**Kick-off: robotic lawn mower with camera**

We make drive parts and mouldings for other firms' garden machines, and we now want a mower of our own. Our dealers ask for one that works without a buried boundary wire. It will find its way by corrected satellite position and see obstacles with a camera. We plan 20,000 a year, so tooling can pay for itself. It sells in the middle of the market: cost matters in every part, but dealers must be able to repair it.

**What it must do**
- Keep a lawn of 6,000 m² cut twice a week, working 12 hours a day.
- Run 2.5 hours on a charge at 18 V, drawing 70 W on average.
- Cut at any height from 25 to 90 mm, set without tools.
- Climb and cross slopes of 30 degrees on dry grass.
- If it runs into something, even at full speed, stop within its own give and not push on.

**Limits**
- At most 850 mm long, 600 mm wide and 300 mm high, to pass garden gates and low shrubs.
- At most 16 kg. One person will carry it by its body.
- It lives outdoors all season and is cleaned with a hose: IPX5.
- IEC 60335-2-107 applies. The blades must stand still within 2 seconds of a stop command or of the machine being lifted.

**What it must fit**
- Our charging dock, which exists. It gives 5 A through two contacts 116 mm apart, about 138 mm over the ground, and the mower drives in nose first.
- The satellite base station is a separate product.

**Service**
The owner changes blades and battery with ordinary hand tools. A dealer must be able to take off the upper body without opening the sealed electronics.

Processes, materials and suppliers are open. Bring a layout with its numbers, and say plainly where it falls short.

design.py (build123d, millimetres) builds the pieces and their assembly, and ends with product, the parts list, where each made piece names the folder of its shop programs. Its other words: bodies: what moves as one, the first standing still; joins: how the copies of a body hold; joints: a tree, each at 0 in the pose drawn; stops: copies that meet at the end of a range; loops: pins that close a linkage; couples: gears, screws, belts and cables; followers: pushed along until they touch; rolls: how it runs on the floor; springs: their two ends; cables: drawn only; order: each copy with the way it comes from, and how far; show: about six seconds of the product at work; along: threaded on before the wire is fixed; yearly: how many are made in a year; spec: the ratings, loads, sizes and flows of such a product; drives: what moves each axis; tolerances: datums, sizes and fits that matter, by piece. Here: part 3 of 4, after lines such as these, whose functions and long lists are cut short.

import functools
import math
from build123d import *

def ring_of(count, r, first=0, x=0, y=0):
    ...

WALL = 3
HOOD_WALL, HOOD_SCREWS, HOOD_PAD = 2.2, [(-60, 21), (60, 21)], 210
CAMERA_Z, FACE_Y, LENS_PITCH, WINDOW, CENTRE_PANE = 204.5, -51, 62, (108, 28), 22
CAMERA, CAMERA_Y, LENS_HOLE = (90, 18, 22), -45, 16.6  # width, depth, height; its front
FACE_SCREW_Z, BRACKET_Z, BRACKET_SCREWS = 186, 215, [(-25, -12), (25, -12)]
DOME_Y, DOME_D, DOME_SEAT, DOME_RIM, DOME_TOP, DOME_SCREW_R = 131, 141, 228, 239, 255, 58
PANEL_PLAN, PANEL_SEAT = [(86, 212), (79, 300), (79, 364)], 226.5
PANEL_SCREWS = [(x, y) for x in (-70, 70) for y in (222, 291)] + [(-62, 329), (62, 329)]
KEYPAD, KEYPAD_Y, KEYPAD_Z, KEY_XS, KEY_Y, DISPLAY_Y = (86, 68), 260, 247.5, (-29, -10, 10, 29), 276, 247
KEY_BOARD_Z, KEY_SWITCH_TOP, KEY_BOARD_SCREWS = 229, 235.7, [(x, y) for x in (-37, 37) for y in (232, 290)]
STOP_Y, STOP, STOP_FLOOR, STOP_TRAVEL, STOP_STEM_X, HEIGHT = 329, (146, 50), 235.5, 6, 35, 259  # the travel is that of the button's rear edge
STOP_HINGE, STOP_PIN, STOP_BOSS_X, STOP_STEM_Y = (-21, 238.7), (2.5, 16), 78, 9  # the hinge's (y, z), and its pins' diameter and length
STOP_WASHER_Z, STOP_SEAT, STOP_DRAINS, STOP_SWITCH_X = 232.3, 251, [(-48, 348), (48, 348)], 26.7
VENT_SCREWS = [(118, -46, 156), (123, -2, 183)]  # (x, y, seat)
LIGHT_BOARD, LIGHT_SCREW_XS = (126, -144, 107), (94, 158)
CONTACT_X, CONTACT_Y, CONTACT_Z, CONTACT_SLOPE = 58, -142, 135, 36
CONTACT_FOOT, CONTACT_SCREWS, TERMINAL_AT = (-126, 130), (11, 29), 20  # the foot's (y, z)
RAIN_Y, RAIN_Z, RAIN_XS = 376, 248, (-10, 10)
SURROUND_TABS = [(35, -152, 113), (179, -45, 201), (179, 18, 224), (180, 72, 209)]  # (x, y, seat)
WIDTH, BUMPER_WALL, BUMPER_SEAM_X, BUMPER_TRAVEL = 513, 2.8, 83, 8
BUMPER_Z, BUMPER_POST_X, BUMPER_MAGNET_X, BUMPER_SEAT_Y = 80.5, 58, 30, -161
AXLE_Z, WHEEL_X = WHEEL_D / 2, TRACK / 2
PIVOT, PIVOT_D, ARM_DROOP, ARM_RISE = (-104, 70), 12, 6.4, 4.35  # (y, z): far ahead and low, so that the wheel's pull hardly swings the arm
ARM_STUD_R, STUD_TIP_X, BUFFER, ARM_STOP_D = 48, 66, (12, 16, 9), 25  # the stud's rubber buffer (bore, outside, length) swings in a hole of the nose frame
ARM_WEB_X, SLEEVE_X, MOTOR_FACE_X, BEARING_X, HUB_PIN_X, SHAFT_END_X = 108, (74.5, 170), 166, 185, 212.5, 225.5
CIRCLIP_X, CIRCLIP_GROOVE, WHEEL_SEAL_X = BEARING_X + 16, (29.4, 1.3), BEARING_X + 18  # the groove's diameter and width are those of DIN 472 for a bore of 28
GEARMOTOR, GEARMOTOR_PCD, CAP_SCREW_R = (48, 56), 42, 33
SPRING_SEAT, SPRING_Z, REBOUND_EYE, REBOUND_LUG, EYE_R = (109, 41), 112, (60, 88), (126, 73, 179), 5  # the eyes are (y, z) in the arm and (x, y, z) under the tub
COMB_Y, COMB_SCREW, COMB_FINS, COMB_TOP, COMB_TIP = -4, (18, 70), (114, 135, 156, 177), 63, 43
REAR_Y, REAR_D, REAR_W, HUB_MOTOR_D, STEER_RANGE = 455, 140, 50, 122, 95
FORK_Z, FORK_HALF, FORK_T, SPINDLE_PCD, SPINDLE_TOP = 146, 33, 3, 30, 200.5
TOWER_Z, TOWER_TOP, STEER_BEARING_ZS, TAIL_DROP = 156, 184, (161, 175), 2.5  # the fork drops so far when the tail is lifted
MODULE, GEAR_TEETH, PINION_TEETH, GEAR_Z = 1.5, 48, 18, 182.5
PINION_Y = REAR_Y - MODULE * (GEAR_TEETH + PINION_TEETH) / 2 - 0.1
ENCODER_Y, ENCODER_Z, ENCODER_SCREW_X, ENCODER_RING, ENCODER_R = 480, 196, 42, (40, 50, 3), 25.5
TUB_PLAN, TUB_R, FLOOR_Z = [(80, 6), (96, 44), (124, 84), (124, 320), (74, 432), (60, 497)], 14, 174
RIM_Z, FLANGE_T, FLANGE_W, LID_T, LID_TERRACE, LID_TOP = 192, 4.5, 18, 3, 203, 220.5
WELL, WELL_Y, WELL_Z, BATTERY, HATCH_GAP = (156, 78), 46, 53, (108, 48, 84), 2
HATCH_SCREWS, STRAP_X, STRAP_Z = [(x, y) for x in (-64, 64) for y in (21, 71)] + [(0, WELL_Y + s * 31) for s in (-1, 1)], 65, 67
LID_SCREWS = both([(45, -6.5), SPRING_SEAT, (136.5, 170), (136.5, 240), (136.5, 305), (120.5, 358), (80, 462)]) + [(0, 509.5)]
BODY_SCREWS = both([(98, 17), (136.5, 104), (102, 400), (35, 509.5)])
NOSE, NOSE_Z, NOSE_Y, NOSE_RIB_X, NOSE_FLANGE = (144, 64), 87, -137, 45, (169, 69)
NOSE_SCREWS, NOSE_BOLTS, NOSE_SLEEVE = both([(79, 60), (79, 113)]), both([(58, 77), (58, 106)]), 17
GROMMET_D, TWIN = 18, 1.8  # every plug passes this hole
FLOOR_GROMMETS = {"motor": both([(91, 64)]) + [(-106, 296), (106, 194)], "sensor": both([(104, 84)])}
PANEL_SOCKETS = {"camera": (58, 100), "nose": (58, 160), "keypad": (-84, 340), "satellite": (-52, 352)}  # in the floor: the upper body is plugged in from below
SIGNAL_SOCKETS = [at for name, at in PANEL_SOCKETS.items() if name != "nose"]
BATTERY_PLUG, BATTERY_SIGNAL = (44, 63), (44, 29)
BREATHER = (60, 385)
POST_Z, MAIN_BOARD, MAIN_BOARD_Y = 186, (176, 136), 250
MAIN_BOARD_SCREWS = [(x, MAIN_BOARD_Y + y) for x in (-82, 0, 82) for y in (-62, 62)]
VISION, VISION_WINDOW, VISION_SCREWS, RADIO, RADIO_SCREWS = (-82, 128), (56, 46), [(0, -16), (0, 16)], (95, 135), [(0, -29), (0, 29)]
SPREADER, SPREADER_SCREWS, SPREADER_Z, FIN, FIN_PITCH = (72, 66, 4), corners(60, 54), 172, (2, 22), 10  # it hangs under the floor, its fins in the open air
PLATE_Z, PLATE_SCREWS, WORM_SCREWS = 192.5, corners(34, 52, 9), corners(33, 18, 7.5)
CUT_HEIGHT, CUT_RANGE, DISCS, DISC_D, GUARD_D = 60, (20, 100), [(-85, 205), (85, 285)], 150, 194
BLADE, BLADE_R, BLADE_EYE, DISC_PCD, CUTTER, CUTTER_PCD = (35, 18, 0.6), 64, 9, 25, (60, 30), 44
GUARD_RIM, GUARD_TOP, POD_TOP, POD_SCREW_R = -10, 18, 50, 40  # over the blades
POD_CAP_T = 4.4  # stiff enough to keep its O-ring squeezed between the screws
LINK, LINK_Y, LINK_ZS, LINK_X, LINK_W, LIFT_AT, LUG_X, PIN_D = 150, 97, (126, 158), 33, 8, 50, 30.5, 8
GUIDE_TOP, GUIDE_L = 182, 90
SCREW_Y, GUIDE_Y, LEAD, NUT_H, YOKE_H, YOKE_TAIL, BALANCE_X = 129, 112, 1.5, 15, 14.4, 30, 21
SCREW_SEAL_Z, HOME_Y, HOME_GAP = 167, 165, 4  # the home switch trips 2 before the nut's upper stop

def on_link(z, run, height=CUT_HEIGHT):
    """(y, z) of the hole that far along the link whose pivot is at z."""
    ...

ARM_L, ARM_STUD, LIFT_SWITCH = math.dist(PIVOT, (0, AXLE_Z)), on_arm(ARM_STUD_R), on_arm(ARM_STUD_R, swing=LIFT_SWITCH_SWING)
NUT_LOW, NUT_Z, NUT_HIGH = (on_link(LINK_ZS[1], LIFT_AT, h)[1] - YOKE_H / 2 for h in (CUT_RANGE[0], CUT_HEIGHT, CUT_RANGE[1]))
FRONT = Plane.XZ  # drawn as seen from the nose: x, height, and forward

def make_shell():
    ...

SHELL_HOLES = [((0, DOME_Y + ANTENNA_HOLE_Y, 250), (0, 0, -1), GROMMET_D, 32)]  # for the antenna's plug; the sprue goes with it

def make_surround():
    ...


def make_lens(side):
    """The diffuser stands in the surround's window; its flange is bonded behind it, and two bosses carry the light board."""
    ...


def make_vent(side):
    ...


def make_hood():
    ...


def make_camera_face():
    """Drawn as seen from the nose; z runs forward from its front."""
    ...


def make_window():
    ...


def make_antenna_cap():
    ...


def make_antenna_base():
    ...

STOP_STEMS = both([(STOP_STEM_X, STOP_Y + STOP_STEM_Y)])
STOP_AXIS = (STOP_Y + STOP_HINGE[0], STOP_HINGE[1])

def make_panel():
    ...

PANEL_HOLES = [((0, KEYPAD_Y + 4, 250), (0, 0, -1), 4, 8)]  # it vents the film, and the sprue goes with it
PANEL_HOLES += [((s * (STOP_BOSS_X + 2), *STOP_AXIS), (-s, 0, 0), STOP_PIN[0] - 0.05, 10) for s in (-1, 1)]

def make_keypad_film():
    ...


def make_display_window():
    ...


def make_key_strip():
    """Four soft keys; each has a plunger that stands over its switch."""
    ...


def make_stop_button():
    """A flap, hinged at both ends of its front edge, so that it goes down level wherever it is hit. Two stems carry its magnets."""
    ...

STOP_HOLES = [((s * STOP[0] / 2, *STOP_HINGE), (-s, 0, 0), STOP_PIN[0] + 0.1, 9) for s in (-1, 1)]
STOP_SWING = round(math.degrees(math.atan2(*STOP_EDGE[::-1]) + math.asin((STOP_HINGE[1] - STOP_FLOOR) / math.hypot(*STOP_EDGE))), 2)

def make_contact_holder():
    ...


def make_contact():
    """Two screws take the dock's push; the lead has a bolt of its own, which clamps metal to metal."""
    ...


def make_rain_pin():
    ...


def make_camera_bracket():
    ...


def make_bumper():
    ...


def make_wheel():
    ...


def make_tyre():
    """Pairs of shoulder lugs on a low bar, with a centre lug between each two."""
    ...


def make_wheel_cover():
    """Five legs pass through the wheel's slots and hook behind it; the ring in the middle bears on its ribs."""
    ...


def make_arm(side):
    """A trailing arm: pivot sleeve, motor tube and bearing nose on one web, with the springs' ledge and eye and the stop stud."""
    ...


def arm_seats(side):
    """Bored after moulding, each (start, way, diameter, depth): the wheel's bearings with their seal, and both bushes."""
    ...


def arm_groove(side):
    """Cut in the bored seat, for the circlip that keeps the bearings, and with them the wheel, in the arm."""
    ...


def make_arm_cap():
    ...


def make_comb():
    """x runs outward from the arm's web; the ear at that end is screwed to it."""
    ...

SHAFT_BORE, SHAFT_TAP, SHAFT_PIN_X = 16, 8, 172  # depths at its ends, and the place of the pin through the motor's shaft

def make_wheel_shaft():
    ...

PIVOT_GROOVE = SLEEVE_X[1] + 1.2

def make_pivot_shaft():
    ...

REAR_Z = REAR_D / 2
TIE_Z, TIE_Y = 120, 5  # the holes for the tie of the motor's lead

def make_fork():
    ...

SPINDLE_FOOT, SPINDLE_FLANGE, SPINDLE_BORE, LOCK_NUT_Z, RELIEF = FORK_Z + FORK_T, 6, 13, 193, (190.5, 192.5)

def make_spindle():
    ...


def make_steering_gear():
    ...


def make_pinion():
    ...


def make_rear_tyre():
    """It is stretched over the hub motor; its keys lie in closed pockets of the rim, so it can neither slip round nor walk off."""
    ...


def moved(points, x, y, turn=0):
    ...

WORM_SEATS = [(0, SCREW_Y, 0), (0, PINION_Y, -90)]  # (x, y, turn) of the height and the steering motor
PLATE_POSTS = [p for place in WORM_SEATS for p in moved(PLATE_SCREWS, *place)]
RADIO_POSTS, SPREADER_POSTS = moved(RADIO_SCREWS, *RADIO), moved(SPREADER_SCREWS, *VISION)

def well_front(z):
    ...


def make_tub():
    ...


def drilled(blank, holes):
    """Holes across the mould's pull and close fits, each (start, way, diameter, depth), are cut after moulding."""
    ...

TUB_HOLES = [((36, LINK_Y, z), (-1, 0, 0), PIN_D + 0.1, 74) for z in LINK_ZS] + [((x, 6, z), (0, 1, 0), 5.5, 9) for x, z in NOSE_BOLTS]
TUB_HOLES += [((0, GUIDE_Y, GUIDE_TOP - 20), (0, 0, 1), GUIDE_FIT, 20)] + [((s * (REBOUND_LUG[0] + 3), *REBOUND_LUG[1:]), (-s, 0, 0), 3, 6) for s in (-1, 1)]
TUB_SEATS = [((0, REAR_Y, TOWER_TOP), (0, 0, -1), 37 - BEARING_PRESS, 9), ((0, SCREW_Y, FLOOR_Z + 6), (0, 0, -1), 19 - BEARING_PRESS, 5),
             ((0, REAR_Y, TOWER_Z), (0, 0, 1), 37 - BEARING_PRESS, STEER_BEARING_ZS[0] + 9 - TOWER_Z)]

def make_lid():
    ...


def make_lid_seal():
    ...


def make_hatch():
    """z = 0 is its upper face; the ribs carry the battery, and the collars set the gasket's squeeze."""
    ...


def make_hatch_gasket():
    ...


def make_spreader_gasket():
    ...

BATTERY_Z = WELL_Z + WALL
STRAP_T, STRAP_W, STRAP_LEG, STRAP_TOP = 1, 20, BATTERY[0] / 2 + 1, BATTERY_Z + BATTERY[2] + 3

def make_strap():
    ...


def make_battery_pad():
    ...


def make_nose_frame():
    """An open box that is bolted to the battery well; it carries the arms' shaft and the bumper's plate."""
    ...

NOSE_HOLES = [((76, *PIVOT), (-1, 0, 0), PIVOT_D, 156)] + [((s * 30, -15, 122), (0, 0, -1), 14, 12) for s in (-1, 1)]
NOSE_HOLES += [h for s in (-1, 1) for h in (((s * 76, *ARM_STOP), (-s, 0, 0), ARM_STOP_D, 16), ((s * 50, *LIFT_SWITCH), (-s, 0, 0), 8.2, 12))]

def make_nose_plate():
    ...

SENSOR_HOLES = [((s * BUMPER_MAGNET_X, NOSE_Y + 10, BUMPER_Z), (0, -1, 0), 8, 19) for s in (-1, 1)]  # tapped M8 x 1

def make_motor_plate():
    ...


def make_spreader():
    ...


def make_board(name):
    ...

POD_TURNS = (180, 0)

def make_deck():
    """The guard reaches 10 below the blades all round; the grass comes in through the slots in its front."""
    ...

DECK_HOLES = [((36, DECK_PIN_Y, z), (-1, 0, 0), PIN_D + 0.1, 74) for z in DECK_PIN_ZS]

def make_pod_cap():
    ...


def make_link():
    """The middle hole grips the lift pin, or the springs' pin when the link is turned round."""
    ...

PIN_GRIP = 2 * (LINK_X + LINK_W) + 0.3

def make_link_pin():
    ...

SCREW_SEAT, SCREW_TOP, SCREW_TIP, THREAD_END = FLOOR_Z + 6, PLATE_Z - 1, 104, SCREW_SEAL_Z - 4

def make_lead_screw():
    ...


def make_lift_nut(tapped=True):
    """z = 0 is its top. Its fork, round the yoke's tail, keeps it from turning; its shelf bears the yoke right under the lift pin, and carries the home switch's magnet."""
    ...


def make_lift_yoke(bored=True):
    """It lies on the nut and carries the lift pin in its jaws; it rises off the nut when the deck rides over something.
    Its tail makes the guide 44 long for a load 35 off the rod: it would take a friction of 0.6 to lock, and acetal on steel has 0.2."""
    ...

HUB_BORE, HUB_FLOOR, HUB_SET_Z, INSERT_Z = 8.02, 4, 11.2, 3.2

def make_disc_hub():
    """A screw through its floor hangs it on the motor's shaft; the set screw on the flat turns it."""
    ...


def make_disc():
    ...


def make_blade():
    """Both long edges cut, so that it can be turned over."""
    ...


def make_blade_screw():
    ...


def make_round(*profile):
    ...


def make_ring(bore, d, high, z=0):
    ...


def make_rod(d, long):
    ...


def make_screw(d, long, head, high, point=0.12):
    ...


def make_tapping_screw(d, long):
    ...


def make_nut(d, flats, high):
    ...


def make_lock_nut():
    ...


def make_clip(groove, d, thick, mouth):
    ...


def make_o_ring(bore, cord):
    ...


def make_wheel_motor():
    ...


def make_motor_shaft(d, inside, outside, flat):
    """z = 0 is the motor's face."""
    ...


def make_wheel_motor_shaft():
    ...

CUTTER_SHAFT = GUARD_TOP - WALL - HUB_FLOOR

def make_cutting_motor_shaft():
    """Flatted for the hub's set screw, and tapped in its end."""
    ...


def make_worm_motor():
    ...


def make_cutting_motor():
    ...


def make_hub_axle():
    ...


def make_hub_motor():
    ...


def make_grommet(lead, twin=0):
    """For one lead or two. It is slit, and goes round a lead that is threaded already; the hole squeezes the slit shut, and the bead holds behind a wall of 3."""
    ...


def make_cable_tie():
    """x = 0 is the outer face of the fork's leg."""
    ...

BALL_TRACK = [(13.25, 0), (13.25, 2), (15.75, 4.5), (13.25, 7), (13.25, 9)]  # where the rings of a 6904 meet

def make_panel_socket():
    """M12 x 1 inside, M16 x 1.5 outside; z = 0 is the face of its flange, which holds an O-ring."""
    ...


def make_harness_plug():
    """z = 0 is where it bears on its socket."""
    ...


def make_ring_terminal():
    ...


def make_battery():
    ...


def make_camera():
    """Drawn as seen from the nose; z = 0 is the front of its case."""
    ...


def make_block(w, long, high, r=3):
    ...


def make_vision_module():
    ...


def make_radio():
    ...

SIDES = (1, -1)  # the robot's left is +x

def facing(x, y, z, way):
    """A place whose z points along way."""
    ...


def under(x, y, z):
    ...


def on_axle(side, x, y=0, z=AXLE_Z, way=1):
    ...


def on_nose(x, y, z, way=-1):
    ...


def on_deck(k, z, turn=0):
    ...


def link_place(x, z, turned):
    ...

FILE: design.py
PINS = [(LINK_Y, LINK_ZS[1]), (LINK_Y, LINK_ZS[0]), on_link(LINK_ZS[1], LINK), on_link(LINK_ZS[0], LINK), on_link(LINK_ZS[1], LIFT_AT), on_link(LINK_ZS[0], LINK - LIFT_AT)]
BALANCE = Vector(0, *PINS[5]) - Vector(0, *PINS[0])
BLADE_TURNS = (0, 120, 240)
REBOUND_EYES = [(Vector(s * (ARM_WEB_X + WALL / 2), *REBOUND_EYE), Vector(s * REBOUND_LUG[0], *REBOUND_LUG[1:])) for s in SIDES]
REBOUND_ENDS = [(a + (b - a).normalized() * (EYE_R + 0.9), b - (b - a).normalized() * (EYE_R + 0.9)) for a, b in REBOUND_EYES]
SPRINGS = {  # wire, outside, coils, free length, fitted length
    "Wheel spring": (1.8, 20, 10, 92.5, RIM_Z - FLANGE_T - SPRING_Z),  # gauged to +-0.5 of its free length, which sets how far a lifted wheel drops
    "Rebound spring": (1.1, 10, 48, 67, round((REBOUND_ENDS[0][1] - REBOUND_ENDS[0][0]).length, 1)),  # with the wheel spring it keeps the lift switch closed on the steepest slope, and lets a lifted wheel open it
    "Bumper spring": (1.2, 12.5, 4, 24, NOSE_Y - WALL - BUMPER_SEAT_Y),
    "Stop spring": (0.8, 13.2, 3.5, 19.5, STOP_SEAT - STOP_FLOOR),
    "Balance spring": (1.2, 11, 48, 78, round(BALANCE.length - PIN_D, 1)),
}


def make_spring(name):
    wire, outer, _, _, fitted = SPRINGS[name]
    return make_ring(outer - 2 * wire, outer, fitted)


if __name__ == "__main__":
    small, large, long = make_tapping_screw(2.9, 9.5), make_tapping_screw(4.2, 13), make_tapping_screw(2.9, 13)
    m3, m4, m4_long = make_screw(3, 6, 5.6, 2.4), make_screw(4, 8, 7.6, 2.2), make_screw(4, 10, 7.6, 2.2)
    grommet, magnet, sensor, washer = make_grommet(5), make_rod(6, 3), make_rod(8, 30), make_ring(4.3, 9, 0.8)
    thin_nut, m3_seal, terminals = make_nut(8, 13, 4), make_ring(3.2, 7, 0.5), [Pos(s * CONTACT_X + TERMINAL_AT, *CONTACT_FOOT) for s in SIDES]
    set_screw = make_round((0, 0), (2, 0), (2, -3.5), (1.5, -4), (0, -4))
    worm_seats = [Pos(x, y, PLATE_Z) * Rot(0, 0, turn) for x, y, turn in WORM_SEATS]
    face, rear, hatch_z = Location(FRONT.offset(-FACE_Y)), on_axle(1, 0, REAR_Y, REAR_Z), WELL_Z - HATCH_GAP
    lights = [on_nose(s * LIGHT_BOARD[0], LIGHT_BOARD[1] + 1.6, LIGHT_BOARD[2]) for s in SIDES]
    assembly = Compound(children=[
        Pos() * drilled(make_tub(), TUB_HOLES + TUB_SEATS),  # Tub-1
        Pos() * make_lid(),  # Lid-1
        Pos(0, 0, RIM_Z - 2.5) * make_lid_seal(),  # Lid seal-1
        *[Pos(x, y, RIM_Z + LID_T) * large for x, y in LID_SCREWS],  # Lid screw
        *[Pos(x, y, FLOOR_Z + WALL) * grommet for x, y in FLOOR_GROMMETS["motor"]],  # Floor grommet
        *[Pos(x, y, FLOOR_Z + WALL) * make_grommet(2.4, TWIN) for x, y in FLOOR_GROMMETS["sensor"]],  # Sensor grommet
        *[Pos(x, y, FLOOR_Z) * make_panel_socket() for x, y in SIGNAL_SOCKETS],  # Panel socket
        Pos(*PANEL_SOCKETS["nose"], FLOOR_Z) * make_panel_socket(),  # Charging socket-1
        *[Pos(x, y, FLOOR_Z + WALL) * make_nut(16, 19, 3) for x, y in PANEL_SOCKETS.values()],  # Panel socket nut
        *[Pos(x, y, FLOOR_Z - 3) * make_harness_plug() for x, y in SIGNAL_SOCKETS],  # Harness plug
        Pos(*PANEL_SOCKETS["nose"], FLOOR_Z - 3) * make_harness_plug(),  # Charging plug-1
        Pos(*BREATHER, LID_TOP) * make_round((4, -7), (4.6, -7), (5.3, -3.6), (5.3, -3.05), (4.95, -3.05), (4.95, 0), (7.5, 0), (7.5, 3), (6, 4), (0, 4), (0, 2), (4, 2)),  # Breather-1
        Pos(0, WELL_Y, BATTERY_Z) * make_battery(),  # Battery-1
        Pos(*BATTERY_PLUG, BATTERY_Z + BATTERY[2] - 5) * make_block(5.25, 10.25, 13, 1),  # Battery plug-1
        Pos(*BATTERY_SIGNAL, BATTERY_Z + BATTERY[2] - 5) * make_block(4.55, 5.85, 8, 1),  # Thermistor plug-1
        Pos(0, WELL_Y) * make_strap(),  # Battery strap-1
        Pos(0, WELL_Y, STRAP_TOP - 4) * make_battery_pad(),  # Battery pad-1
        *[Pos(s * STRAP_X, WELL_Y, STRAP_Z + STRAP_T) * make_tapping_screw(4.2, 9.5) for s in SIDES],  # Strap screw
        Pos(0, WELL_Y, hatch_z) * make_hatch(),  # Hatch-1
        Pos(0, WELL_Y, hatch_z) * make_hatch_gasket(),  # Hatch gasket-1
        *[under(x, y, hatch_z - WALL) * long for x, y in HATCH_SCREWS],  # Hatch screw
        Pos(0, MAIN_BOARD_Y, POST_Z) * make_board("main"),  # Main board-1
        *[Pos(x, y, POST_Z + 1.6) * small for x, y in MAIN_BOARD_SCREWS],  # Main board screw
        Pos(*VISION, SPREADER_Z) * make_spreader(),  # Heat spreader-1
        Pos(*VISION, SPREADER_Z) * make_spreader_gasket(),  # Spreader gasket-1
        *[under(x, y, SPREADER_Z - SPREADER[2]) * long for x, y in SPREADER_POSTS],  # Spreader screw
        Pos(*VISION, SPREADER_Z) * make_vision_module(),  # Vision module-1
        *[under(x, y, SPREADER_Z - SPREADER[2]) * m3_seal for x, y in moved(VISION_SCREWS, *VISION)],  # Vision sealing washer
        *[under(x, y, SPREADER_Z - SPREADER[2] - 0.5) * make_screw(3, 10, 5.6, 2.4) for x, y in moved(VISION_SCREWS, *VISION)],  # Vision screw
        Pos(*RADIO, POST_Z) * make_radio(),  # Radio module-1
        *[Pos(x, y, POST_Z + 2) * small for x, y in RADIO_POSTS],  # Module screw
        Pos() * drilled(make_nose_frame(), NOSE_HOLES),  # Nose frame-1
        *[on_nose(x, 5, z) * make_screw(5, 16, 9.5, 2.75) for x, z in NOSE_BOLTS],  # Nose bolt
        *[on_nose(x, well_front(z) + WALL + 0.05, z, 1) * make_ring(5.3, 10, 1) for x, z in NOSE_BOLTS],  # Sealing washer
        *[on_nose(x, well_front(z) + WALL + 1.05, z, 1) * make_nut(5, 8, 6.2) for x, z in NOSE_BOLTS],  # Nose nut
        Pos() * drilled(make_nose_plate(), SENSOR_HOLES),  # Nose plate-1
        *[on_nose(x, NOSE_Y - WALL, z) * large for x, z in NOSE_SCREWS],  # Nose screw
        Pos() * make_bumper(),  # Bumper-1

        *[on_nose(s * BUMPER_POST_X, BUMPER_SEAT_Y, BUMPER_Z, 1) * make_spring("Bumper spring") for s in SIDES],  # Bumper spring
        *[on_nose(s * BUMPER_POST_X, NOSE_Y + NOSE_SLEEVE, BUMPER_Z, 1) * make_ring(4.3, 12, 1) for s in SIDES],  # Bumper washer
        *[on_nose(s * BUMPER_POST_X, NOSE_Y + NOSE_SLEEVE + 1, BUMPER_Z, 1) * make_tapping_screw(4.2, 55) for s in SIDES],  # Bumper screw
        *[on_nose(s * BUMPER_POST_X, BUMPER_SEAT_Y, BUMPER_Z, 1) * make_ring(4.4, 8, NOSE_Y + NOSE_SLEEVE - BUMPER_SEAT_Y) for s in SIDES],  # Bumper guide
        *[on_nose(s * BUMPER_MAGNET_X, NOSE_Y - WALL - BUMPER_TRAVEL, BUMPER_Z) * make_rod(8, 4) for s in SIDES],  # Bumper magnet
        *[on_nose(s * BUMPER_MAGNET_X, NOSE_Y - 0.5, BUMPER_Z, 1) * sensor for s in SIDES],  # Bump sensor
        *[on_axle(s, STUD_TIP_X - 33, *LIFT_SWITCH) * sensor for s in SIDES],  # Lift sensor
        *[on_nose(s * BUMPER_MAGNET_X, NOSE_Y + 9, BUMPER_Z, 1) * thin_nut for s in SIDES],  # Bump sensor nut
        *[on_axle(s, NOSE_RIB_X + way * 1.29, *LIFT_SWITCH, way) * thin_nut for s in SIDES for way in SIDES],  # Lift sensor nut
        on_axle(1, 0, *PIVOT) * make_pivot_shaft(),  # Pivot shaft-1
        *[on_axle(s, PIVOT_GROOVE, *PIVOT) * make_clip(9, 18.5, 1.1, 7.6) for s in SIDES],  # Pivot clip
        Pos() * drilled(make_arm(1), [*arm_seats(1), arm_groove(1)]),  # Left arm-1
        Pos() * drilled(make_arm(-1), [*arm_seats(-1), arm_groove(-1)]),  # Right arm-1
        *[on_axle(s, x, *PIVOT, way) * make_round((6.03, -12), (7, -12), (7, 0), (10, 0), (10, 1), (6.03, 1)) for s in SIDES for x, way in zip(SLEEVE_X, (-1, 1))],  # Pivot bush
        *[on_axle(s, STUD_TIP_X, *ARM_STUD) * magnet for s in SIDES],  # Arm magnet
        *[on_axle(s, STUD_TIP_X, *ARM_STUD) * make_ring(*BUFFER) for s in SIDES],  # Arm buffer
        *[Pos(s * SPRING_SEAT[0], SPRING_SEAT[1], SPRING_Z) * make_spring("Wheel spring") for s in SIDES],  # Wheel spring
        *[Location(Plane(a, z_dir=b - a)) * make_spring("Rebound spring") for a, b in REBOUND_ENDS],  # Rebound spring
        *[on_axle(s, MOTOR_FACE_X) * make_wheel_motor() for s in SIDES],  # Wheel motor
        *[on_axle(s, MOTOR_FACE_X) * make_wheel_motor_shaft() for s in SIDES],  # Wheel motor shaft
        *[on_axle(s, MOTOR_FACE_X + WALL, *at) * m3_seal for s in SIDES for at in ring_of(4, GEARMOTOR_PCD / 2, 45, 0, AXLE_Z)],  # Motor sealing washer
        *[on_axle(s, MOTOR_FACE_X + WALL + 0.5, *at) * make_screw(3, 8, 5.5, 3) for s in SIDES for at in ring_of(4, GEARMOTOR_PCD / 2, 45, 0, AXLE_Z)],  # Wheel motor screw
        *[on_axle(s, ARM_WEB_X, way=-1) * make_arm_cap() for s in SIDES],  # Arm cap
        *[on_axle(s, ARM_WEB_X - 0.575) * make_o_ring(52, 1.5) for s in SIDES],  # Arm cap ring
        *[on_axle(s, ARM_WEB_X - 7, way=-1) * grommet for s in SIDES],  # Arm grommet
        *[on_axle(s, ARM_WEB_X - WALL, *at, -1) * small for s in SIDES for at in ring_of(3, CAP_SCREW_R, 90, 0, AXLE_Z)],  # Arm cap screw
        *[Pos(0, COMB_Y) * Rot(0, 0, 90 - 90 * s) * make_comb() for s in SIDES],  # Comb
        *[on_axle(s, ARM_WEB_X + 2 * WALL, COMB_Y + t * COMB_SCREW[0], COMB_SCREW[1]) * small for s in SIDES for t in SIDES],  # Comb screw
        *[on_axle(s, BEARING_X + k * 8) * make_ring(17.2, 28, 8) for s in SIDES for k in (0, 1)],  # Wheel bearing
        *[on_axle(s, BEARING_X + k * 8) * make_ring(12, 17.1, 8) for s in SIDES for k in (0, 1)],  # Wheel bearing race
        *[on_axle(s, CIRCLIP_X) * make_clip(23.6, CIRCLIP_GROOVE[0], 1.2, 6) for s in SIDES],  # Bearing circlip
        *[on_axle(s, WHEEL_SEAL_X) * make_round((14, 0), (14, 5), (6, 5), (6, 3), (12, 3), (12, 0)) for s in SIDES],  # Wheel seal
        *[on_axle(s, 0) * make_wheel_shaft() for s in SIDES],  # Wheel shaft
        *[Pos(s * SHAFT_PIN_X, 0, AXLE_Z - 8) * make_rod(3.1, 16) for s in SIDES],  # Motor pin
        *[Pos(s * HUB_PIN_X, 0, AXLE_Z - 14) * make_rod(4, 28) for s in SIDES],  # Drive pin
        *[on_axle(s, WHEEL_X) * make_wheel() for s in SIDES],  # Wheel
        *[on_axle(s, WHEEL_X) * make_tyre() for s in SIDES],  # Tyre
        *[on_axle(s, WHEEL_X + 10) * make_ring(5.3, 15, 1.2) for s in SIDES],  # Wheel washer
        *[on_axle(s, WHEEL_X + 11.2) * make_screw(5, 8, 8.5, 5) for s in SIDES],  # Wheel screw
        *[on_axle(s, WHEEL_X) * make_wheel_cover() for s in SIDES],  # Wheel cover
        *[Pos(0, REAR_Y, z) * make_round((18.5, 0), (18.5, 9), *((r + 0.05, h) for r, h in BALL_TRACK[::-1])) for z in STEER_BEARING_ZS],  # Steering bearing
        *[Pos(0, REAR_Y, z) * make_round((10, 9), (10, 0), *BALL_TRACK) for z in STEER_BEARING_ZS],  # Steering bearing race
        Pos(0, REAR_Y, STEER_BEARING_ZS[0] + 9) * make_ring(20.1, 24, 5),  # Steering spacer-1
        Pos(0, REAR_Y, TOWER_Z) * make_round((12.5, 0), (18.5, 0), (18.5, 5), (16.5, 5), (16.5, 2), (12.5, 2)),  # Steering seal-1
        Pos(0, REAR_Y) * make_spindle(),  # Spindle-1
        Pos(0, REAR_Y) * make_fork(),  # Fork-1
        *[under(x, y, FORK_Z) * washer for x, y in ring_of(4, SPINDLE_PCD / 2, 45, 0, REAR_Y)],  # Fork washer
        Pos(0, REAR_Y, SPINDLE_TOP) * make_round((2, -6), (6.7, -6), (6.7, 0), (8, 0), (8, 1.5), (2, 1.5)),  # Spindle grommet-1
        Pos(FORK_HALF + FORK_T, REAR_Y, TIE_Z) * make_cable_tie(),  # Cable tie-1
        *[under(x, y, FORK_Z - 0.8) * m4_long for x, y in ring_of(4, SPINDLE_PCD / 2, 45, 0, REAR_Y)],  # Fork screw
        rear * make_hub_axle(),  # Hub motor axle-1
        rear * make_hub_motor(),  # Hub motor-1
        rear * make_rear_tyre(),  # Rear tyre-1
        *[on_axle(s, FORK_HALF + FORK_T, REAR_Y, REAR_Z) * make_nut(10, 16, 5) for s in SIDES],  # Axle nut
        Pos(0, REAR_Y) * make_steering_gear(),  # Steering gear-1
        Pos(0, REAR_Y, LOCK_NUT_Z) * make_lock_nut(),  # Spindle nut-1
        Pos(0, REAR_Y, GEAR_Z + 7) * make_ring(*ENCODER_RING),  # Encoder ring-1
        Pos(0, ENCODER_Y, ENCODER_Z) * make_board("encoder"),  # Encoder board-1
        *[Pos(s * ENCODER_SCREW_X, ENCODER_Y, ENCODER_Z + 1.6) * small for s in SIDES],  # Encoder screw
        Pos(0, PINION_Y, GEAR_Z) * make_pinion(),  # Pinion-1
        *[place * make_motor_plate() for place in worm_seats],  # Motor plate
        *[place * Pos(0, 0, 2) * make_worm_motor() for place in worm_seats],  # Worm motor
        *[Pos(x, y, PLATE_Z + 2) * Rot(180, 0, 0) * make_motor_shaft(6, 16, 12, 2.5) for x, y, _ in WORM_SEATS],  # Worm motor shaft
        *[place * under(*at, 0) * m3 for place in worm_seats for at in WORM_SCREWS],  # Worm motor screw
        *[Pos(x, y, PLATE_Z + 2) * small for x, y in PLATE_POSTS],  # Plate screw
        Pos(0, SCREW_Y, SCREW_SEAT - 5) * make_ring(13.3, 19, 5),  # Screw bearing-1
        Pos(0, SCREW_Y, SCREW_SEAT - 5) * make_ring(10, 13.2, 5),  # Screw bearing race-1
        Pos(0, SCREW_Y, SCREW_SEAL_Z) * make_round((5, 0), (9.5, 0), (9.5, 4), (7.5, 4), (7.5, 1.5), (5, 1.5)),  # Screw seal-1
        Pos(0, SCREW_Y) * make_lead_screw(),  # Lead screw-1
        facing(6.5, SCREW_Y, SCREW_TOP - 5, (1, 0, 0)) * set_screw,  # Lead set screw-1
        Pos(0, SCREW_Y, NUT_Z) * make_lift_nut(),  # Lift nut-1
        Pos(0, SCREW_Y, NUT_Z) * make_lift_yoke(),  # Lift yoke-1
        under(0, HOME_Y, NUT_Z) * magnet,  # Home magnet-1
        Pos(0, HOME_Y, NUT_HIGH + HOME_GAP) * sensor,  # Home sensor-1
        under(0, HOME_Y, FLOOR_Z) * make_ring(8.4, 16, 1.6),  # Home sealing washer-1
        *[place * thin_nut for place in (under(0, HOME_Y, FLOOR_Z - 1.6), Pos(0, HOME_Y, FLOOR_Z + WALL))],  # Home sensor nut
        Pos(0, SCREW_Y, NUT_LOW - NUT_H - 5) * make_nut(10, 16, 5),  # Stop nut-1
        Pos(0, GUIDE_Y, GUIDE_TOP - GUIDE_L) * make_rod(6, GUIDE_L),  # Guide rod-1
        *[link_place(x, z, z == LINK_ZS[0]) * make_link() for z in LINK_ZS[::-1] for x in (LINK_X, -LINK_X - LINK_W)],  # Link
        *[on_axle(1, LINK_X + LINK_W + 0.1, *at) * make_link_pin() for at in PINS],  # Link pin
        *[on_axle(-1, PIN_GRIP - LINK_X - LINK_W - 0.1, *at) * make_clip(7, 14, 0.9, 5.9) for at in PINS],  # Link clip
        *[facing(*(Vector(s * BALANCE_X, *PINS[0]) + BALANCE.normalized() * PIN_D / 2), tuple(BALANCE)) * make_spring("Balance spring") for s in SIDES],  # Balance spring
        Pos(0, 0, CUT_HEIGHT) * drilled(make_deck(), DECK_HOLES),  # Deck-1
        *[on_deck(k, GUARD_TOP - 0.575) * make_o_ring(52, 1.5) for k in (0, 1)],  # Cutting motor ring
        *[on_deck(k, GUARD_TOP) * make_cutting_motor() for k in (0, 1)],  # Cutting motor
        *[on_deck(k, GUARD_TOP - WALL) * Rot(180, 0, 0) * make_cutting_motor_shaft() for k in (0, 1)],  # Cutting motor shaft
        *[on_deck(k, GUARD_TOP - WALL) * under(*at, 0) * m4 for k in (0, 1) for at in ring_of(4, CUTTER_PCD / 2, 45)],  # Cutting motor screw
        *[on_deck(k, POD_TOP, POD_TURNS[k]) * make_pod_cap() for k in (0, 1)],  # Pod cap
        *[on_deck(k, POD_TOP + 0.575) * make_o_ring(63, 1.5) for k in (0, 1)],  # Pod cap ring
        *[on_deck(k, POD_TOP + POD_CAP_T, POD_TURNS[k]) * Pos(*at) * long for k in (0, 1) for at in ring_of(3, POD_SCREW_R, 90)],  # Pod cap screw
        *[on_deck(k, POD_TOP + POD_CAP_T) * grommet for k in (0, 1)],  # Pod grommet
        *[on_deck(k, 0) * make_disc_hub() for k in (0, 1)],  # Disc hub
        *[on_deck(k, HUB_SET_Z) * facing(7.5, 0, 0, (1, 0, 0)) * set_screw for k in (0, 1)],  # Hub set screw
        *[on_deck(k, 0) * make_disc() for k in (0, 1)],  # Disc
        *[on_deck(k, 1.5) * under(*at, 0) * washer for k in (0, 1) for at in [(0, 0), *ring_of(3, DISC_PCD / 2, 60)]],  # Disc washer
        *[on_deck(k, 0.7) * under(0, 0, 0) * m4_long for k in (0, 1)],  # Hub screw
        *[on_deck(k, 0.7) * under(*at, 0) * m4 for k in (0, 1) for at in ring_of(3, DISC_PCD / 2, 60)],  # Disc screw
        *[on_deck(k, INSERT_Z + 6, a) * Pos(BLADE_R, 0) * make_ring(4, 5, 6, -6) for k in (0, 1) for a in BLADE_TURNS],  # Blade insert
        *[on_deck(k, 0, a) * Pos(BLADE_R, 0) * make_blade() for k in (0, 1) for a in BLADE_TURNS],  # Blade
        *[on_deck(k, 0, a) * Pos(BLADE_R, 0) * make_blade_screw() for k in (0, 1) for a in BLADE_TURNS],  # Blade screw
        Pos() * drilled(make_shell(), SHELL_HOLES),  # Shell-1
        *[under(x, y, RIM_Z - FLANGE_T) * make_tapping_screw(4.2, 19) for x, y in BODY_SCREWS],  # Body screw
        Pos() * make_surround(),  # Surround-1
        *[under(s * x, y, z - 2.5) * small for s in SIDES for x, y, z in SURROUND_TABS],  # Surround screw
        Pos() * make_lens(1),  # Left lens-1
        Pos() * make_lens(-1),  # Right lens-1
        *[place * make_board("light") for place in lights],  # Light board
        *[on_nose(s * x, LIGHT_BOARD[1] + 1.6, LIGHT_BOARD[2], 1) * small for s in SIDES for x in LIGHT_SCREW_XS],  # Light screw
        Pos() * make_vent(1),  # Left vent-1
        Pos() * make_vent(-1),  # Right vent-1
        *[under(s * x, y, z - 2.5) * small for s in SIDES for x, y, z in VENT_SCREWS],  # Vent screw
        *[Pos(s * CONTACT_X, 0) * make_contact() for s in SIDES],  # Charging contact
        *[Pos(s * CONTACT_X, 0) * make_contact_holder() for s in SIDES],  # Contact holder
        *[place * make_screw(3, 8, 5.6, 2.4) for place in terminals],  # Terminal screw
        *[place * Pos(0, 0, -2) * make_ring_terminal() for place in terminals],  # Ring terminal
        *[place * under(0, 0, -2.8) * make_ring(3.2, 7, 0.5) for place in terminals],  # Terminal washer
        *[place * under(0, 0, -3.3) * make_nut(3, 5.5, 4) for place in terminals],  # Terminal nut
        *[under(s * CONTACT_X + x, CONTACT_FOOT[0], CONTACT_FOOT[1] - 2) * small for s in SIDES for x in CONTACT_SCREWS],  # Contact screw
        Pos() * make_hood(),  # Camera hood-1
        *[under(x, y, HOOD_PAD - 2.5) * small for x, y in HOOD_SCREWS],  # Hood screw
        face * make_camera_face(),  # Camera face-1
        face * Pos(0, CAMERA_Z, 0.1) * make_window(),  # Camera window-1
        face * Pos(0, FACE_SCREW_Z, -0.6) * make_screw(2.5, 10, 4.7, 1.4),  # Face screw-1
        Location(FRONT.offset(-CAMERA_Y)) * make_camera(),  # Stereo camera-1
        Pos() * make_camera_bracket(),  # Camera bracket-1
        *[on_nose(x, CAMERA_Y + CAMERA[1] + 2, 201, 1) * m3 for x in (-32, 32)],  # Camera screw
        *[under(x, y, BRACKET_Z - 2) * small for x, y in BRACKET_SCREWS],  # Bracket screw
        Pos(0, DOME_Y) * make_antenna_base(),  # Antenna base-1
        Pos(0, DOME_Y) * make_antenna_cap(),  # Antenna cap-1
        Pos(0, DOME_Y, DOME_SEAT + 2) * make_rod(76, 14),  # Satellite receiver-1
        *[under(x, y, DOME_SEAT - WALL) * long for x, y in ring_of(4, DOME_SCREW_R, 45, 0, DOME_Y)],  # Antenna screw
        Pos() * drilled(make_panel(), PANEL_HOLES),  # Top panel-1
        *[under(x, y, PANEL_SEAT - 2.5) * small for x, y in PANEL_SCREWS],  # Panel screw
        Pos(0, KEYPAD_Y, KEYPAD_Z) * make_keypad_film(),  # Keypad film-1
        Pos(0, DISPLAY_Y, KEYPAD_Z) * make_display_window(),  # Display window-1
        Pos(0, KEY_Y, KEYPAD_Z - 2.5) * make_key_strip(),  # Key strip-1
        Pos(0, KEYPAD_Y, KEY_BOARD_Z) * make_board("keypad"),  # Keypad board-1
        *[under(x, y, KEY_BOARD_Z) * small for x, y in KEY_BOARD_SCREWS],  # Keypad screw
        Pos(0, STOP_Y) * drilled(make_stop_button(), STOP_HOLES),  # Stop button-1
        *[on_axle(s, STOP_BOSS_X, *STOP_AXIS, -1) * make_rod(*STOP_PIN) for s in SIDES],  # Stop pin
        *[Pos(x, y, STOP_FLOOR) * make_spring("Stop spring") for x, y in STOP_STEMS],  # Stop spring
        *[under(x, y, STOP_WASHER_Z) * make_ring(3.2, 9, 0.8) for x, y in STOP_STEMS],  # Stop washer
        *[under(x, y, STOP_WASHER_Z - 0.8) * make_ring(3.2, 10, 3) for x, y in STOP_STEMS],  # Stop magnet
        *[under(x, y, STOP_WASHER_Z - 3.8) * long for x, y in STOP_STEMS],  # Stop screw
        *[Pos(x, RAIN_Y, RAIN_Z) * make_rain_pin() for x in RAIN_XS],  # Rain electrode
    ])


# ---------------------------------------------------------------- the product
def copies(name, first, last=None):
    """Copies first to last, or the first so many."""
    return [f"{name}-{k}" for k in (range(first, last + 1) if last else range(1, first + 1))]


def share(k, **counts):
    """The copies of side k (0 or 1) of pieces that come so many a side."""
    return [c for name, n in counts.items() for c in copies(name.replace("_", " "), k * n + 1, k * n + n)]


def made(name, material, finish, folder=None, **more):
    return {name: {"folder": folder or name.lower().replace(" ", "_"), "material": material, "finish": finish, **more}}


def bought(what, *names, **more):
    return {name: {"bought": what, **more} for name in names}


def thread(d, pitch, start, end, male=False):
    return {"male": male, "d": d, "pitch": pitch, "from": list(start), "to": list(end)}


def tapped(d, pitch, points, start, end):
    return [thread(d, pitch, (*at, start), (*at, end)) for at in points]


def put(names, way=None, travel=40, **more):
    return {"put": [names] if isinstance(names, str) else names, **({"from": list(way), "travel": travel} if way else {}), **more}


UP, DOWN, FORE, AFT, LEFT, RIGHT = (0, 0, 1), (0, 0, -1), (0, -1, 0), (0, 1, 0), (1, 0, 0), (-1, 0, 0)
HANDS = ("Left", "Right")
BLACK, DARK, STEEL, BRIGHT = "#19191b plastic", "#2c2d30 plastic", "stainless steel", "stainless steel 304"
RUSTLESS = {"material": BRIGHT, "finish": STEEL}  # fasteners that get wet
WHEEL_MOTOR = "geared brushless motor 48 mm, 18 V 30 W, planetary 70:1, with Hall sensors"
WORM_MOTOR = "worm-geared motor 18 V 12 W, 90:1, with pulse encoder"
HUB_MOTOR = "sealed brushless geared hub motor 18 V 25 W, with Hall sensors and a pocketed rim"
CUTTING_MOTOR = "brushless motor 60 mm, 18 V 55 W, sealed 608 bearings, with Hall sensors"
M12_SOCKET = {"grams": 14, "finish": "nickel", "threads": [thread(16, 1.5, (0, 0, 0), (0, 0, 11), True), thread(12, 1, (0, 0, -3), (0, 0, 6))]}
M12_PLUG = {"grams": 16, "finish": BLACK, "threads": [thread(12, 1, (0, 0, 0), (0, 0, 7), True)]}

pieces = {
    **made("Shell", "ASA", "#b4b5b8 paint"), **made("Surround", "ASA", "#4d4d50 plastic"), **made("Bumper", "ASA", BLACK),
    **made("Left lens", "PC", "#e9eaec plastic"), **made("Right lens", "PC", "#e9eaec plastic"),
    **made("Left vent", "ASA", DARK), **made("Right vent", "ASA", DARK),
    **made("Camera hood", "PC-ABS", "#38393c plastic"), **made("Camera face", "PC-ABS", BLACK), **made("Camera window", "PC", "clear"),
    **made("Camera bracket", "aluminium 5052-H32", "aluminium"), **made("Antenna base", "ASA", BLACK), **made("Antenna cap", "ASA", "#a9aaad plastic"),
    **made("Top panel", "ASA", "#58595c plastic"), **made("Keypad film", "PET", BLACK), **made("Display window", "PC", "clear"), **made("Key strip", "TPU", "#c9c9c9 plastic"),
    **made("Stop button", "PC-ABS", "#ee3a3f plastic"), **made("Charging contact", "brass C260", "nickel"), **made("Contact holder", "PC-ABS", "#c4c5c7 plastic"),
    **made("Rain electrode", BRIGHT, STEEL),
    **made("Tub", "PP-GF30", DARK), **made("Lid", "PP-GF30", DARK), **made("Lid seal", "silicone", "white rubber"),
    **made("Hatch", "PP-GF30", "#77787b plastic"), **made("Hatch gasket", "foam", "black foam"),  # closed-cell EPDM sponge
    **made("Battery strap", "galvanised steel DX51D", "zinc steel"), **made("Battery pad", "foam", "black foam"),
    **made("Nose frame", "PP-GF30", BLACK), **made("Nose plate", "PP-GF30", BLACK, threads=[thread(8, 1, at, Vector(at) + Vector(way) * deep) for at, way, _, deep in SENSOR_HOLES]),
    **made("Heat spreader", "aluminium 6063-T6", "aluminium"), **made("Spreader gasket", "foam", "black foam"), **made("Motor plate", "galvanised steel DX51D", "zinc steel"),
    **made("Main board", "FR4", "green"), **made("Keypad board", "FR4", "green"), **made("Light board", "FR4", "white"), **made("Encoder board", "FR4", "green"),
    **made("Left arm", "PBT-GF30", BLACK), **made("Right arm", "PBT-GF30", BLACK), **made("Arm cap", "PA6-GF30", BLACK), **made("Comb", "PA6-GF30", BLACK),
    **made("Pivot shaft", "stainless steel 303", STEEL),
    **made("Wheel shaft", "stainless steel 303", STEEL, threads=tapped(5, 0.8, [(0, 0)], SHAFT_END_X, SHAFT_END_X - SHAFT_TAP)),
    **made("Wheel", "PP", "#e2571b plastic"), **made("Tyre", "TPE", "black rubber"), **made("Wheel cover", "ASA", "#77787d plastic"),
    **made("Fork", "steel DC01", "black paint"), **made("Rear tyre", "TPE", "black rubber"),
    **made("Spindle", "stainless steel 303", STEEL, threads=[thread(20, 1, (0, 0, SPINDLE_TOP), (0, 0, RELIEF[1]), True)]),
    **made("Steering gear", "PA6-GF30", "#d8d2bd plastic"), **made("Pinion", "stainless steel 303", STEEL),
    **made("Lead screw", BRIGHT, STEEL, threads=[thread(10, LEAD, (0, 0, SCREW_TIP), (0, 0, THREAD_END), True)]),
    **made("Lift nut", "acetal (POM)", "white plastic", threads=tapped(10, LEAD, [(0, 0)], 0, -NUT_H)), **made("Lift yoke", "acetal (POM)", BLACK),
    **made("Link", "PA6-GF30", BLACK), **made("Link pin", BRIGHT, STEEL),
    **made("Deck", "PP-GF30", "#3c3d40 plastic"), **made("Pod cap", "PP-GF30", DARK),
    **made("Disc hub", "aluminium 6061-T6", "aluminium"), **made("Disc", "PA6-GF30", "#8b8c8e plastic"),
    **made("Blade", "stainless steel 420", STEEL), **made("Blade screw", BRIGHT, STEEL, threads=[thread(4, 0.7, (0, 0, 2.3), (0, 0, 8), True)]),
    **{k: v for name in SPRINGS for k, v in made(name, BRIGHT, STEEL).items()},
    **bought(WHEEL_MOTOR, "Wheel motor", grams=590, finish="aluminium", threads=tapped(3, 0.5, ring_of(4, GEARMOTOR_PCD / 2, 45), 0, -7)),
    **bought(WHEEL_MOTOR, "Wheel motor shaft", grams=14, finish="steel"),
    **bought(WORM_MOTOR, "Worm motor", grams=170, finish="zinc steel", threads=tapped(3, 0.5, WORM_SCREWS, 0, 6)),
    **bought(WORM_MOTOR, "Worm motor shaft", grams=6, finish="steel"),
    **bought(HUB_MOTOR, "Hub motor axle", grams=480, finish="steel", threads=[thread(10, 1.5, (0, 0, s * FORK_HALF), (0, 0, s * 43), True) for s in SIDES]),
    **bought(HUB_MOTOR, "Hub motor", grams=420, finish="black paint"),
    **bought(CUTTING_MOTOR, "Cutting motor", grams=365, finish="zinc steel", threads=tapped(4, 0.7, ring_of(4, CUTTER_PCD / 2, 45), 0, 8)),
    **bought(CUTTING_MOTOR, "Cutting motor shaft", grams=15, finish="steel", threads=tapped(4, 0.7, [(0, 0)], CUTTER_SHAFT, CUTTER_SHAFT - 9)),
    **bought("lithium-ion battery pack 18 V 10 Ah with protection board, thermistor and 25 A fuse", "Battery", grams=1100, finish="#1f5fb0 plastic"),
    **bought("sealed stereo camera module 5 V 2 W", "Stereo camera", grams=55, finish="#15152a plastic",
             threads=[*tapped(2.5, 0.45, [(0, FACE_SCREW_Z)], 0, -6), *tapped(3, 0.5, [(-32, 201), (32, 201)], -CAMERA[1], 6 - CAMERA[1])]),
    **bought("vision computer module 5 V 5 W", "Vision module", grams=45, finish="black anodised", threads=tapped(3, 0.5, VISION_SCREWS, 0, 6)),
    **bought("4G, Wi-Fi, Bluetooth and long-range radio module 5 V 2 W with antennas", "Radio module", grams=30, finish=BLACK),
    **bought("sealed RTK satellite antenna with receiver 5 V 1 W", "Satellite receiver", grams=95, finish="white plastic"),
    **bought("sealed Hall switch M8 x 1 x 30, 5 V, 25 mT, release 20 to 22 mT, either pole, PNP", "Bump sensor", "Lift sensor", "Home sensor", grams=5, finish=BLACK, threads=[thread(8, 1, (0, 0, 0), (0, 0, 30), True)]),
    **bought("XT30 plug", "Battery plug", material="PA6", finish="yellow plastic"), **bought("crimped ring terminal M3, 0.75 mm2", "Ring terminal", material="copper", finish="zinc steel"),
    **bought("JST PH plug, 2 poles", "Thermistor plug", material="PA6", finish="white plastic"),
    **bought("M12 panel socket, keyed, IP67, with O-ring and leads", "Panel socket", **M12_SOCKET),
    **bought("M12 power panel socket, T-coded to IEC 61076-2-111, 4 poles, 12 A, IP67, with O-ring and leads", "Charging socket", **M12_SOCKET),
    **bought("panel nut M16 x 1.5", "Panel socket nut", material="brass C360", finish="nickel", threads=tapped(16, 1.5, [(0, 0)], 0, 3)),
    **bought("straight M12 plug with screw ring, keyed, IP67", "Harness plug", **M12_PLUG),
    **bought("straight M12 power plug with screw ring, T-coded to IEC 61076-2-111, 4 poles, 12 A, IP67", "Charging plug", **M12_PLUG),
    **bought("cable tie 2.5 mm", "Cable tie", material="PA6", finish=BLACK, flexible=True),
    **bought("diametrically magnetised ring 40 x 50 x 3, bonded NdFeB", "Encoder ring", grams=13, finish="blackened steel"),
    **bought("ring magnet 10 x 3.2 x 3, NdFeB N42, south face marked", "Stop magnet", grams=1.5, finish="nickel"),
    **bought("snap-in PTFE breather 10 mm", "Breather", grams=2, material="PA6", finish=BLACK),
    **{name: {"bought": f"split grommet {size} for {lead}", "material": "rubber EPDM", "finish": "black rubber"} for size, lead, *names in (
        (18, "a lead of 5", "Floor grommet", "Arm grommet", "Pod grommet"), (18, "two leads of 2.4", "Sensor grommet"), (13, "a lead of 4", "Spindle grommet")) for name in names},
    **bought("rubber sleeve 12 x 16 x 9", "Arm buffer", material="rubber EPDM", finish="black rubber"),
    **bought("sealed ball bearing 6001-2RS C3, 12 x 28 x 8", "Wheel bearing", "Wheel bearing race", material="bearing steel 100Cr6", finish="steel"),
    **bought("sealed ball bearing 6800-2RS, 10 x 19 x 5", "Screw bearing", "Screw bearing race", material="bearing steel 100Cr6", finish="steel"),
    **bought("sealed ball bearing 6904-2RS, 20 x 37 x 9", "Steering bearing", "Steering bearing race", material="bearing steel 100Cr6", finish="steel", grams=18),
    **bought("internal circlip DIN 472 28 x 1.2", "Bearing circlip", material="spring steel", finish="blackened steel", flexible=True),
    **bought("shaft seal 12 x 28 x 5", "Wheel seal", material="rubber NBR", finish="black rubber"),
    **bought("shaft seal 25 x 37 x 5", "Steering seal", material="rubber NBR", finish="black rubber"), **bought("shaft seal 10 x 19 x 4", "Screw seal", material="rubber NBR", finish="black rubber"),
    **bought("flanged plain bush 12 x 14 x 12", "Pivot bush", material="acetal (POM)", finish="#77787b plastic"),
    **bought("spacer tube 4.4 x 8 x 41", "Bumper guide", **RUSTLESS), **bought("spacer ring 20 x 24 x 5", "Steering spacer", **RUSTLESS),
    **bought("ORING 52x1.5", "Arm cap ring", "Cutting motor ring"), **bought("ORING 63x1.5", "Pod cap ring"),
    **bought("MAGNET 6x3", "Arm magnet", "Home magnet"), **bought("MAGNET 8x4", "Bumper magnet"), **bought("ISO2338 2.5x16", "Stop pin", **RUSTLESS), **bought("INSERT M4x6", "Blade insert"),
    **bought("hardened dowel pin ISO 8734 4 x 28", "Drive pin", material="stainless steel 420", finish=STEEL), **bought("coiled spring pin ISO 8748 3 x 16", "Motor pin", material="stainless steel 420", finish=STEEL),
    **bought("grooved pin 6 x 90, grooved over 15 at one end", "Guide rod", **RUSTLESS),
    **bought("DIN6799 9", "Pivot clip", **RUSTLESS), **bought("DIN6799 7", "Link clip", **RUSTLESS),
    **bought("slotted lock nut KM4, M20 x 1", "Spindle nut", material="steel C45", finish="steel", threads=tapped(20, 1, [(0, 0)], 0, 6)),
    **bought("TAPPING 2.9x9.5", "Main board screw", "Module screw", "Encoder screw", "Plate screw"), **bought("TAPPING 4.2x9.5", "Strap screw"),
    **bought("TAPPING 2.9x9.5", "Arm cap screw", "Comb screw", "Surround screw", "Light screw", "Vent screw", "Contact screw", "Hood screw", "Bracket screw",
             "Panel screw", "Keypad screw", **RUSTLESS),
    **bought("TAPPING 2.9x13", "Hatch screw", "Antenna screw", "Stop screw", "Spreader screw", "Pod cap screw", **RUSTLESS), **bought("TAPPING 4.2x19", "Body screw", **RUSTLESS), **bought("TAPPING 4.2x13", "Lid screw", **RUSTLESS),
    **bought("TAPPING 4.2x55", "Bumper screw", **RUSTLESS), **bought("TAPPING 4.2x13", "Nose screw", material=BRIGHT, finish="blackened steel"),
    **bought("ISO7045 M3x6", "Worm motor screw", "Camera screw"), **bought("ISO7045 M3x10", "Vision screw", **RUSTLESS), **bought("ISO4762 M3x8", "Wheel motor screw", **RUSTLESS),

    **bought("ISO7045 M3x8", "Terminal screw", **RUSTLESS), **bought("DIN137 M3", "Terminal washer", **RUSTLESS), **bought("ISO10511 M3", "Terminal nut", **RUSTLESS),
    **bought("ISO7380 M4x8", "Cutting motor screw", "Disc screw", **RUSTLESS), **bought("ISO7380 M4x10", "Hub screw", "Fork screw", **RUSTLESS), **bought("ISO7380 M2.5x10", "Face screw", **RUSTLESS),
    **bought("ISO7380 M5x16", "Nose bolt", **RUSTLESS), **bought("ISO4762 M5x8", "Wheel screw", **RUSTLESS), **bought("ISO4026 M4x4", "Lead set screw", "Hub set screw", **RUSTLESS),
    **bought("ISO7040 M5", "Nose nut"), **bought("ISO4035 M10", "Axle nut", "Stop nut", **RUSTLESS), **bought("ISO4035 M8x1", "Bump sensor nut", "Lift sensor nut", "Home sensor nut", **RUSTLESS),
    **bought("NYLON M5", "Sealing washer"), **bought("NYLON M3", "Motor sealing washer", "Vision sealing washer"), **bought("NYLON M8", "Home sealing washer"), **bought("ISO7089 M4", "Fork washer", "Disc washer", **RUSTLESS),
    **bought("large washer ISO 7093 M3", "Stop washer", **RUSTLESS), **bought("large washer ISO 7093 M4", "Bumper washer", **RUSTLESS), **bought("large washer ISO 7093 M5", "Wheel washer", **RUSTLESS),
}
IN_FLOOR = [*copies("Floor grommet", 4), *copies("Sensor grommet", 2)]

bodies = {
    "chassis": ["Tub-1"],
    "bumper": ["Bumper-1", *copies("Bumper guide", 2), *copies("Bumper washer", 2), *copies("Bumper screw", 2), *copies("Bumper magnet", 2)],
    "stop button": ["Stop button-1", *copies("Stop magnet", 2), *copies("Stop washer", 2), *copies("Stop screw", 2)],
    "steering rings": ["Steering spacer-1", *copies("Steering bearing race", 2)],
    "fork": ["Spindle-1", "Fork-1", "Hub motor axle-1", "Steering gear-1", "Spindle nut-1", "Encoder ring-1", "Spindle grommet-1", "Cable tie-1",
             *copies("Fork screw", 4), *copies("Fork washer", 4), *copies("Axle nut", 2)],
    "rear wheel": ["Hub motor-1", "Rear tyre-1"],
    "pinion": ["Pinion-1", "Worm motor shaft-2"],
    "lead screw": ["Lead screw-1", "Worm motor shaft-1", "Lead set screw-1", "Stop nut-1", "Screw bearing race-1"],
    "lift nut": ["Lift nut-1", "Home magnet-1"],
    "yoke": ["Lift yoke-1"],
    "upper links": ["Link-1", "Link-2", "Link pin-5", "Link clip-5"],
    "lower links": ["Link-3", "Link-4", "Link pin-6", "Link clip-6"],
    "deck": ["Deck-1", *copies("Link pin", 3, 4), *copies("Link clip", 3, 4), *(c for k in (0, 1) for c in share(k, Cutting_motor=1, Cutting_motor_ring=1, Cutting_motor_screw=4, Pod_cap=1, Pod_cap_ring=1, Pod_cap_screw=3, Pod_grommet=1))],
}
joins = [
    *([c, "Tub-1", "press"] for c in (*IN_FLOOR, *copies("Steering bearing", 2), "Steering seal-1", "Screw bearing-1", "Screw seal-1", "Guide rod-1")),
    ["Breather-1", "Lid-1", "snap"], ["Home magnet-1", "Lift nut-1", "press"], ["Thermistor plug-1", "Battery-1", "press"],
    *([c, "Top panel-1", "press"] for c in copies("Stop pin", 2)), *([c, "Shell-1", "glue"] for c in copies("Rain electrode", 2)),
    *([f"Link-{k}", f"Link pin-{5 + (k > 2)}", "press"] for k in (1, 2, 3, 4)),  # a light fit, which may turn
    ["Battery pad-1", "Battery strap-1", "glue"], ["Camera window-1", "Camera face-1", "glue"], ["Keypad film-1", "Top panel-1", "glue"], ["Satellite receiver-1", "Antenna base-1", "glue"],
    ["Key strip-1", "Top panel-1", "glue"], ["Display window-1", "Top panel-1", "glue"], ["Rear tyre-1", "Hub motor-1", "press"], ["Encoder ring-1", "Steering gear-1", "glue"],
    ["Spindle grommet-1", "Spindle-1", "press"], ["Cable tie-1", "Fork-1", "tie"], ["Battery plug-1", "Battery-1", "press"],  # the plug has two poles, and holds by their sprung contacts
    ["Screw bearing race-1", "Lead screw-1", "press"], ["Pinion-1", "Worm motor shaft-2", "glue"],  # the flat turns the pinion; retaining compound keeps it on
    # Thread-locker, on what turns or shakes:
    ["Stop nut-1", "Lead screw-1", "glue"], ["Lead set screw-1", "Lead screw-1", "glue"], *([c, "Spindle-1", "glue"] for c in ("Spindle nut-1", *copies("Fork screw", 4))),
    *([c, "Hub motor axle-1", "glue"] for c in copies("Axle nut", 2)), *([f"Blade screw-{k}", f"Blade insert-{k}", "glue"] for k in range(1, 7)),
    *([c, f"{host}-{k + 1}", "glue"] for k in (0, 1) for host, screws in (("Wheel shaft", {"Wheel_screw": 1}), ("Wheel motor", {"Wheel_motor_screw": 4}), ("Cutting motor", {"Cutting_motor_screw": 4}),
      ("Cutting motor shaft", {"Hub_screw": 1}), ("Disc hub", {"Disc_screw": 3, "Hub_set_screw": 1})) for c in share(k, **screws)),
]
NUT_RANGE = [round(z - NUT_Z, 2) for z in (NUT_LOW, NUT_HIGH)]


def joint(name, kind, on, at, axis, moves=None, **more):
    return {"name": name, "type": kind, "on": on, "moves": moves or name, "at": list(at), "axis": list(axis), **more}


joints = [
    joint("bumper", "slide", "chassis", (0, NOSE_Y, BUMPER_Z), AFT, range=[0, BUMPER_TRAVEL]),  # a knock at one end swings it by 2 degrees instead
    joint("stop button", "hinge", "chassis", (0, *STOP_AXIS), RIGHT, range=[0, STOP_SWING]),
    joint("steering", "hinge", "chassis", (0, REAR_Y, FLOOR_Z), UP, "steering rings", range=[-STEER_RANGE, STEER_RANGE]),
    joint("tail drop", "slide", "steering rings", (0, REAR_Y, FLOOR_Z), DOWN, "fork", range=[0, TAIL_DROP], lifted=True, holds_by="load"),  # the ground holds it up
    joint("pinion", "hinge", "chassis", (0, PINION_Y, GEAR_Z), UP),
    joint("rear wheel", "hinge", "fork", (0, REAR_Y, REAR_Z), LEFT),
    joint("height", "hinge", "chassis", (0, SCREW_Y, SCREW_SEAT), DOWN, "lead screw", range=[round(z / LEAD * 360) for z in NUT_RANGE]),
    joint("lift nut", "slide", "chassis", (0, SCREW_Y, NUT_Z), UP, range=NUT_RANGE),
    joint("deck float", "slide", "lift nut", (0, SCREW_Y, NUT_Z), UP, "yoke", range=[0, NUT_RANGE[1]]),
    joint("upper links", "hinge", "chassis", (0, *PINS[0]), LEFT),
    joint("lower links", "hinge", "chassis", (0, *PINS[1]), LEFT),
    joint("deck", "hinge", "upper links", (0, *PINS[2]), LEFT),
]
stops = [
    {"joint": "bumper", "at": 0, "between": ["Bumper washer-1", "Nose plate-1"]}, {"joint": "bumper", "at": BUMPER_TRAVEL, "between": ["Bumper-1", "Nose plate-1"]},
    {"joint": "stop button", "at": 0, "between": ["Stop washer-1", "Top panel-1"]}, {"joint": "stop button", "at": STOP_SWING, "between": ["Stop button-1", "Top panel-1"]},
    {"joint": "lift nut", "at": NUT_RANGE[0], "between": ["Lift nut-1", "Stop nut-1"]}, {"joint": "lift nut", "at": NUT_RANGE[1], "between": ["Lift yoke-1", "Tub-1"]},
    {"joint": "deck float", "at": 0, "between": ["Lift yoke-1", "Lift nut-1"]}, {"joint": "deck float", "at": NUT_RANGE[1], "between": ["Lift yoke-1", "Tub-1"]},
    {"joint": "tail drop", "at": 0, "between": ["Spindle-1", "Steering bearing race-1"]}, {"joint": "tail drop", "at": TAIL_DROP, "between": ["Steering gear-1", "Steering bearing race-2"]},
]
drives = [
    {"joint": "steering", "by": ["Worm motor-2", "Worm motor shaft-2"], "rated": 3, "peak": 6, "speed": 90},
    {"joint": "height", "by": ["Worm motor-1", "Worm motor shaft-1"], "rated": 1.1, "peak": 2.2, "speed": 240},
    {"joint": "rear wheel", "by": ["Hub motor axle-1", "Hub motor-1"], "rated": 3, "peak": 6, "speed": 370},
]
springs, side_steps, wheel_steps, deck_steps = [], [], [], []
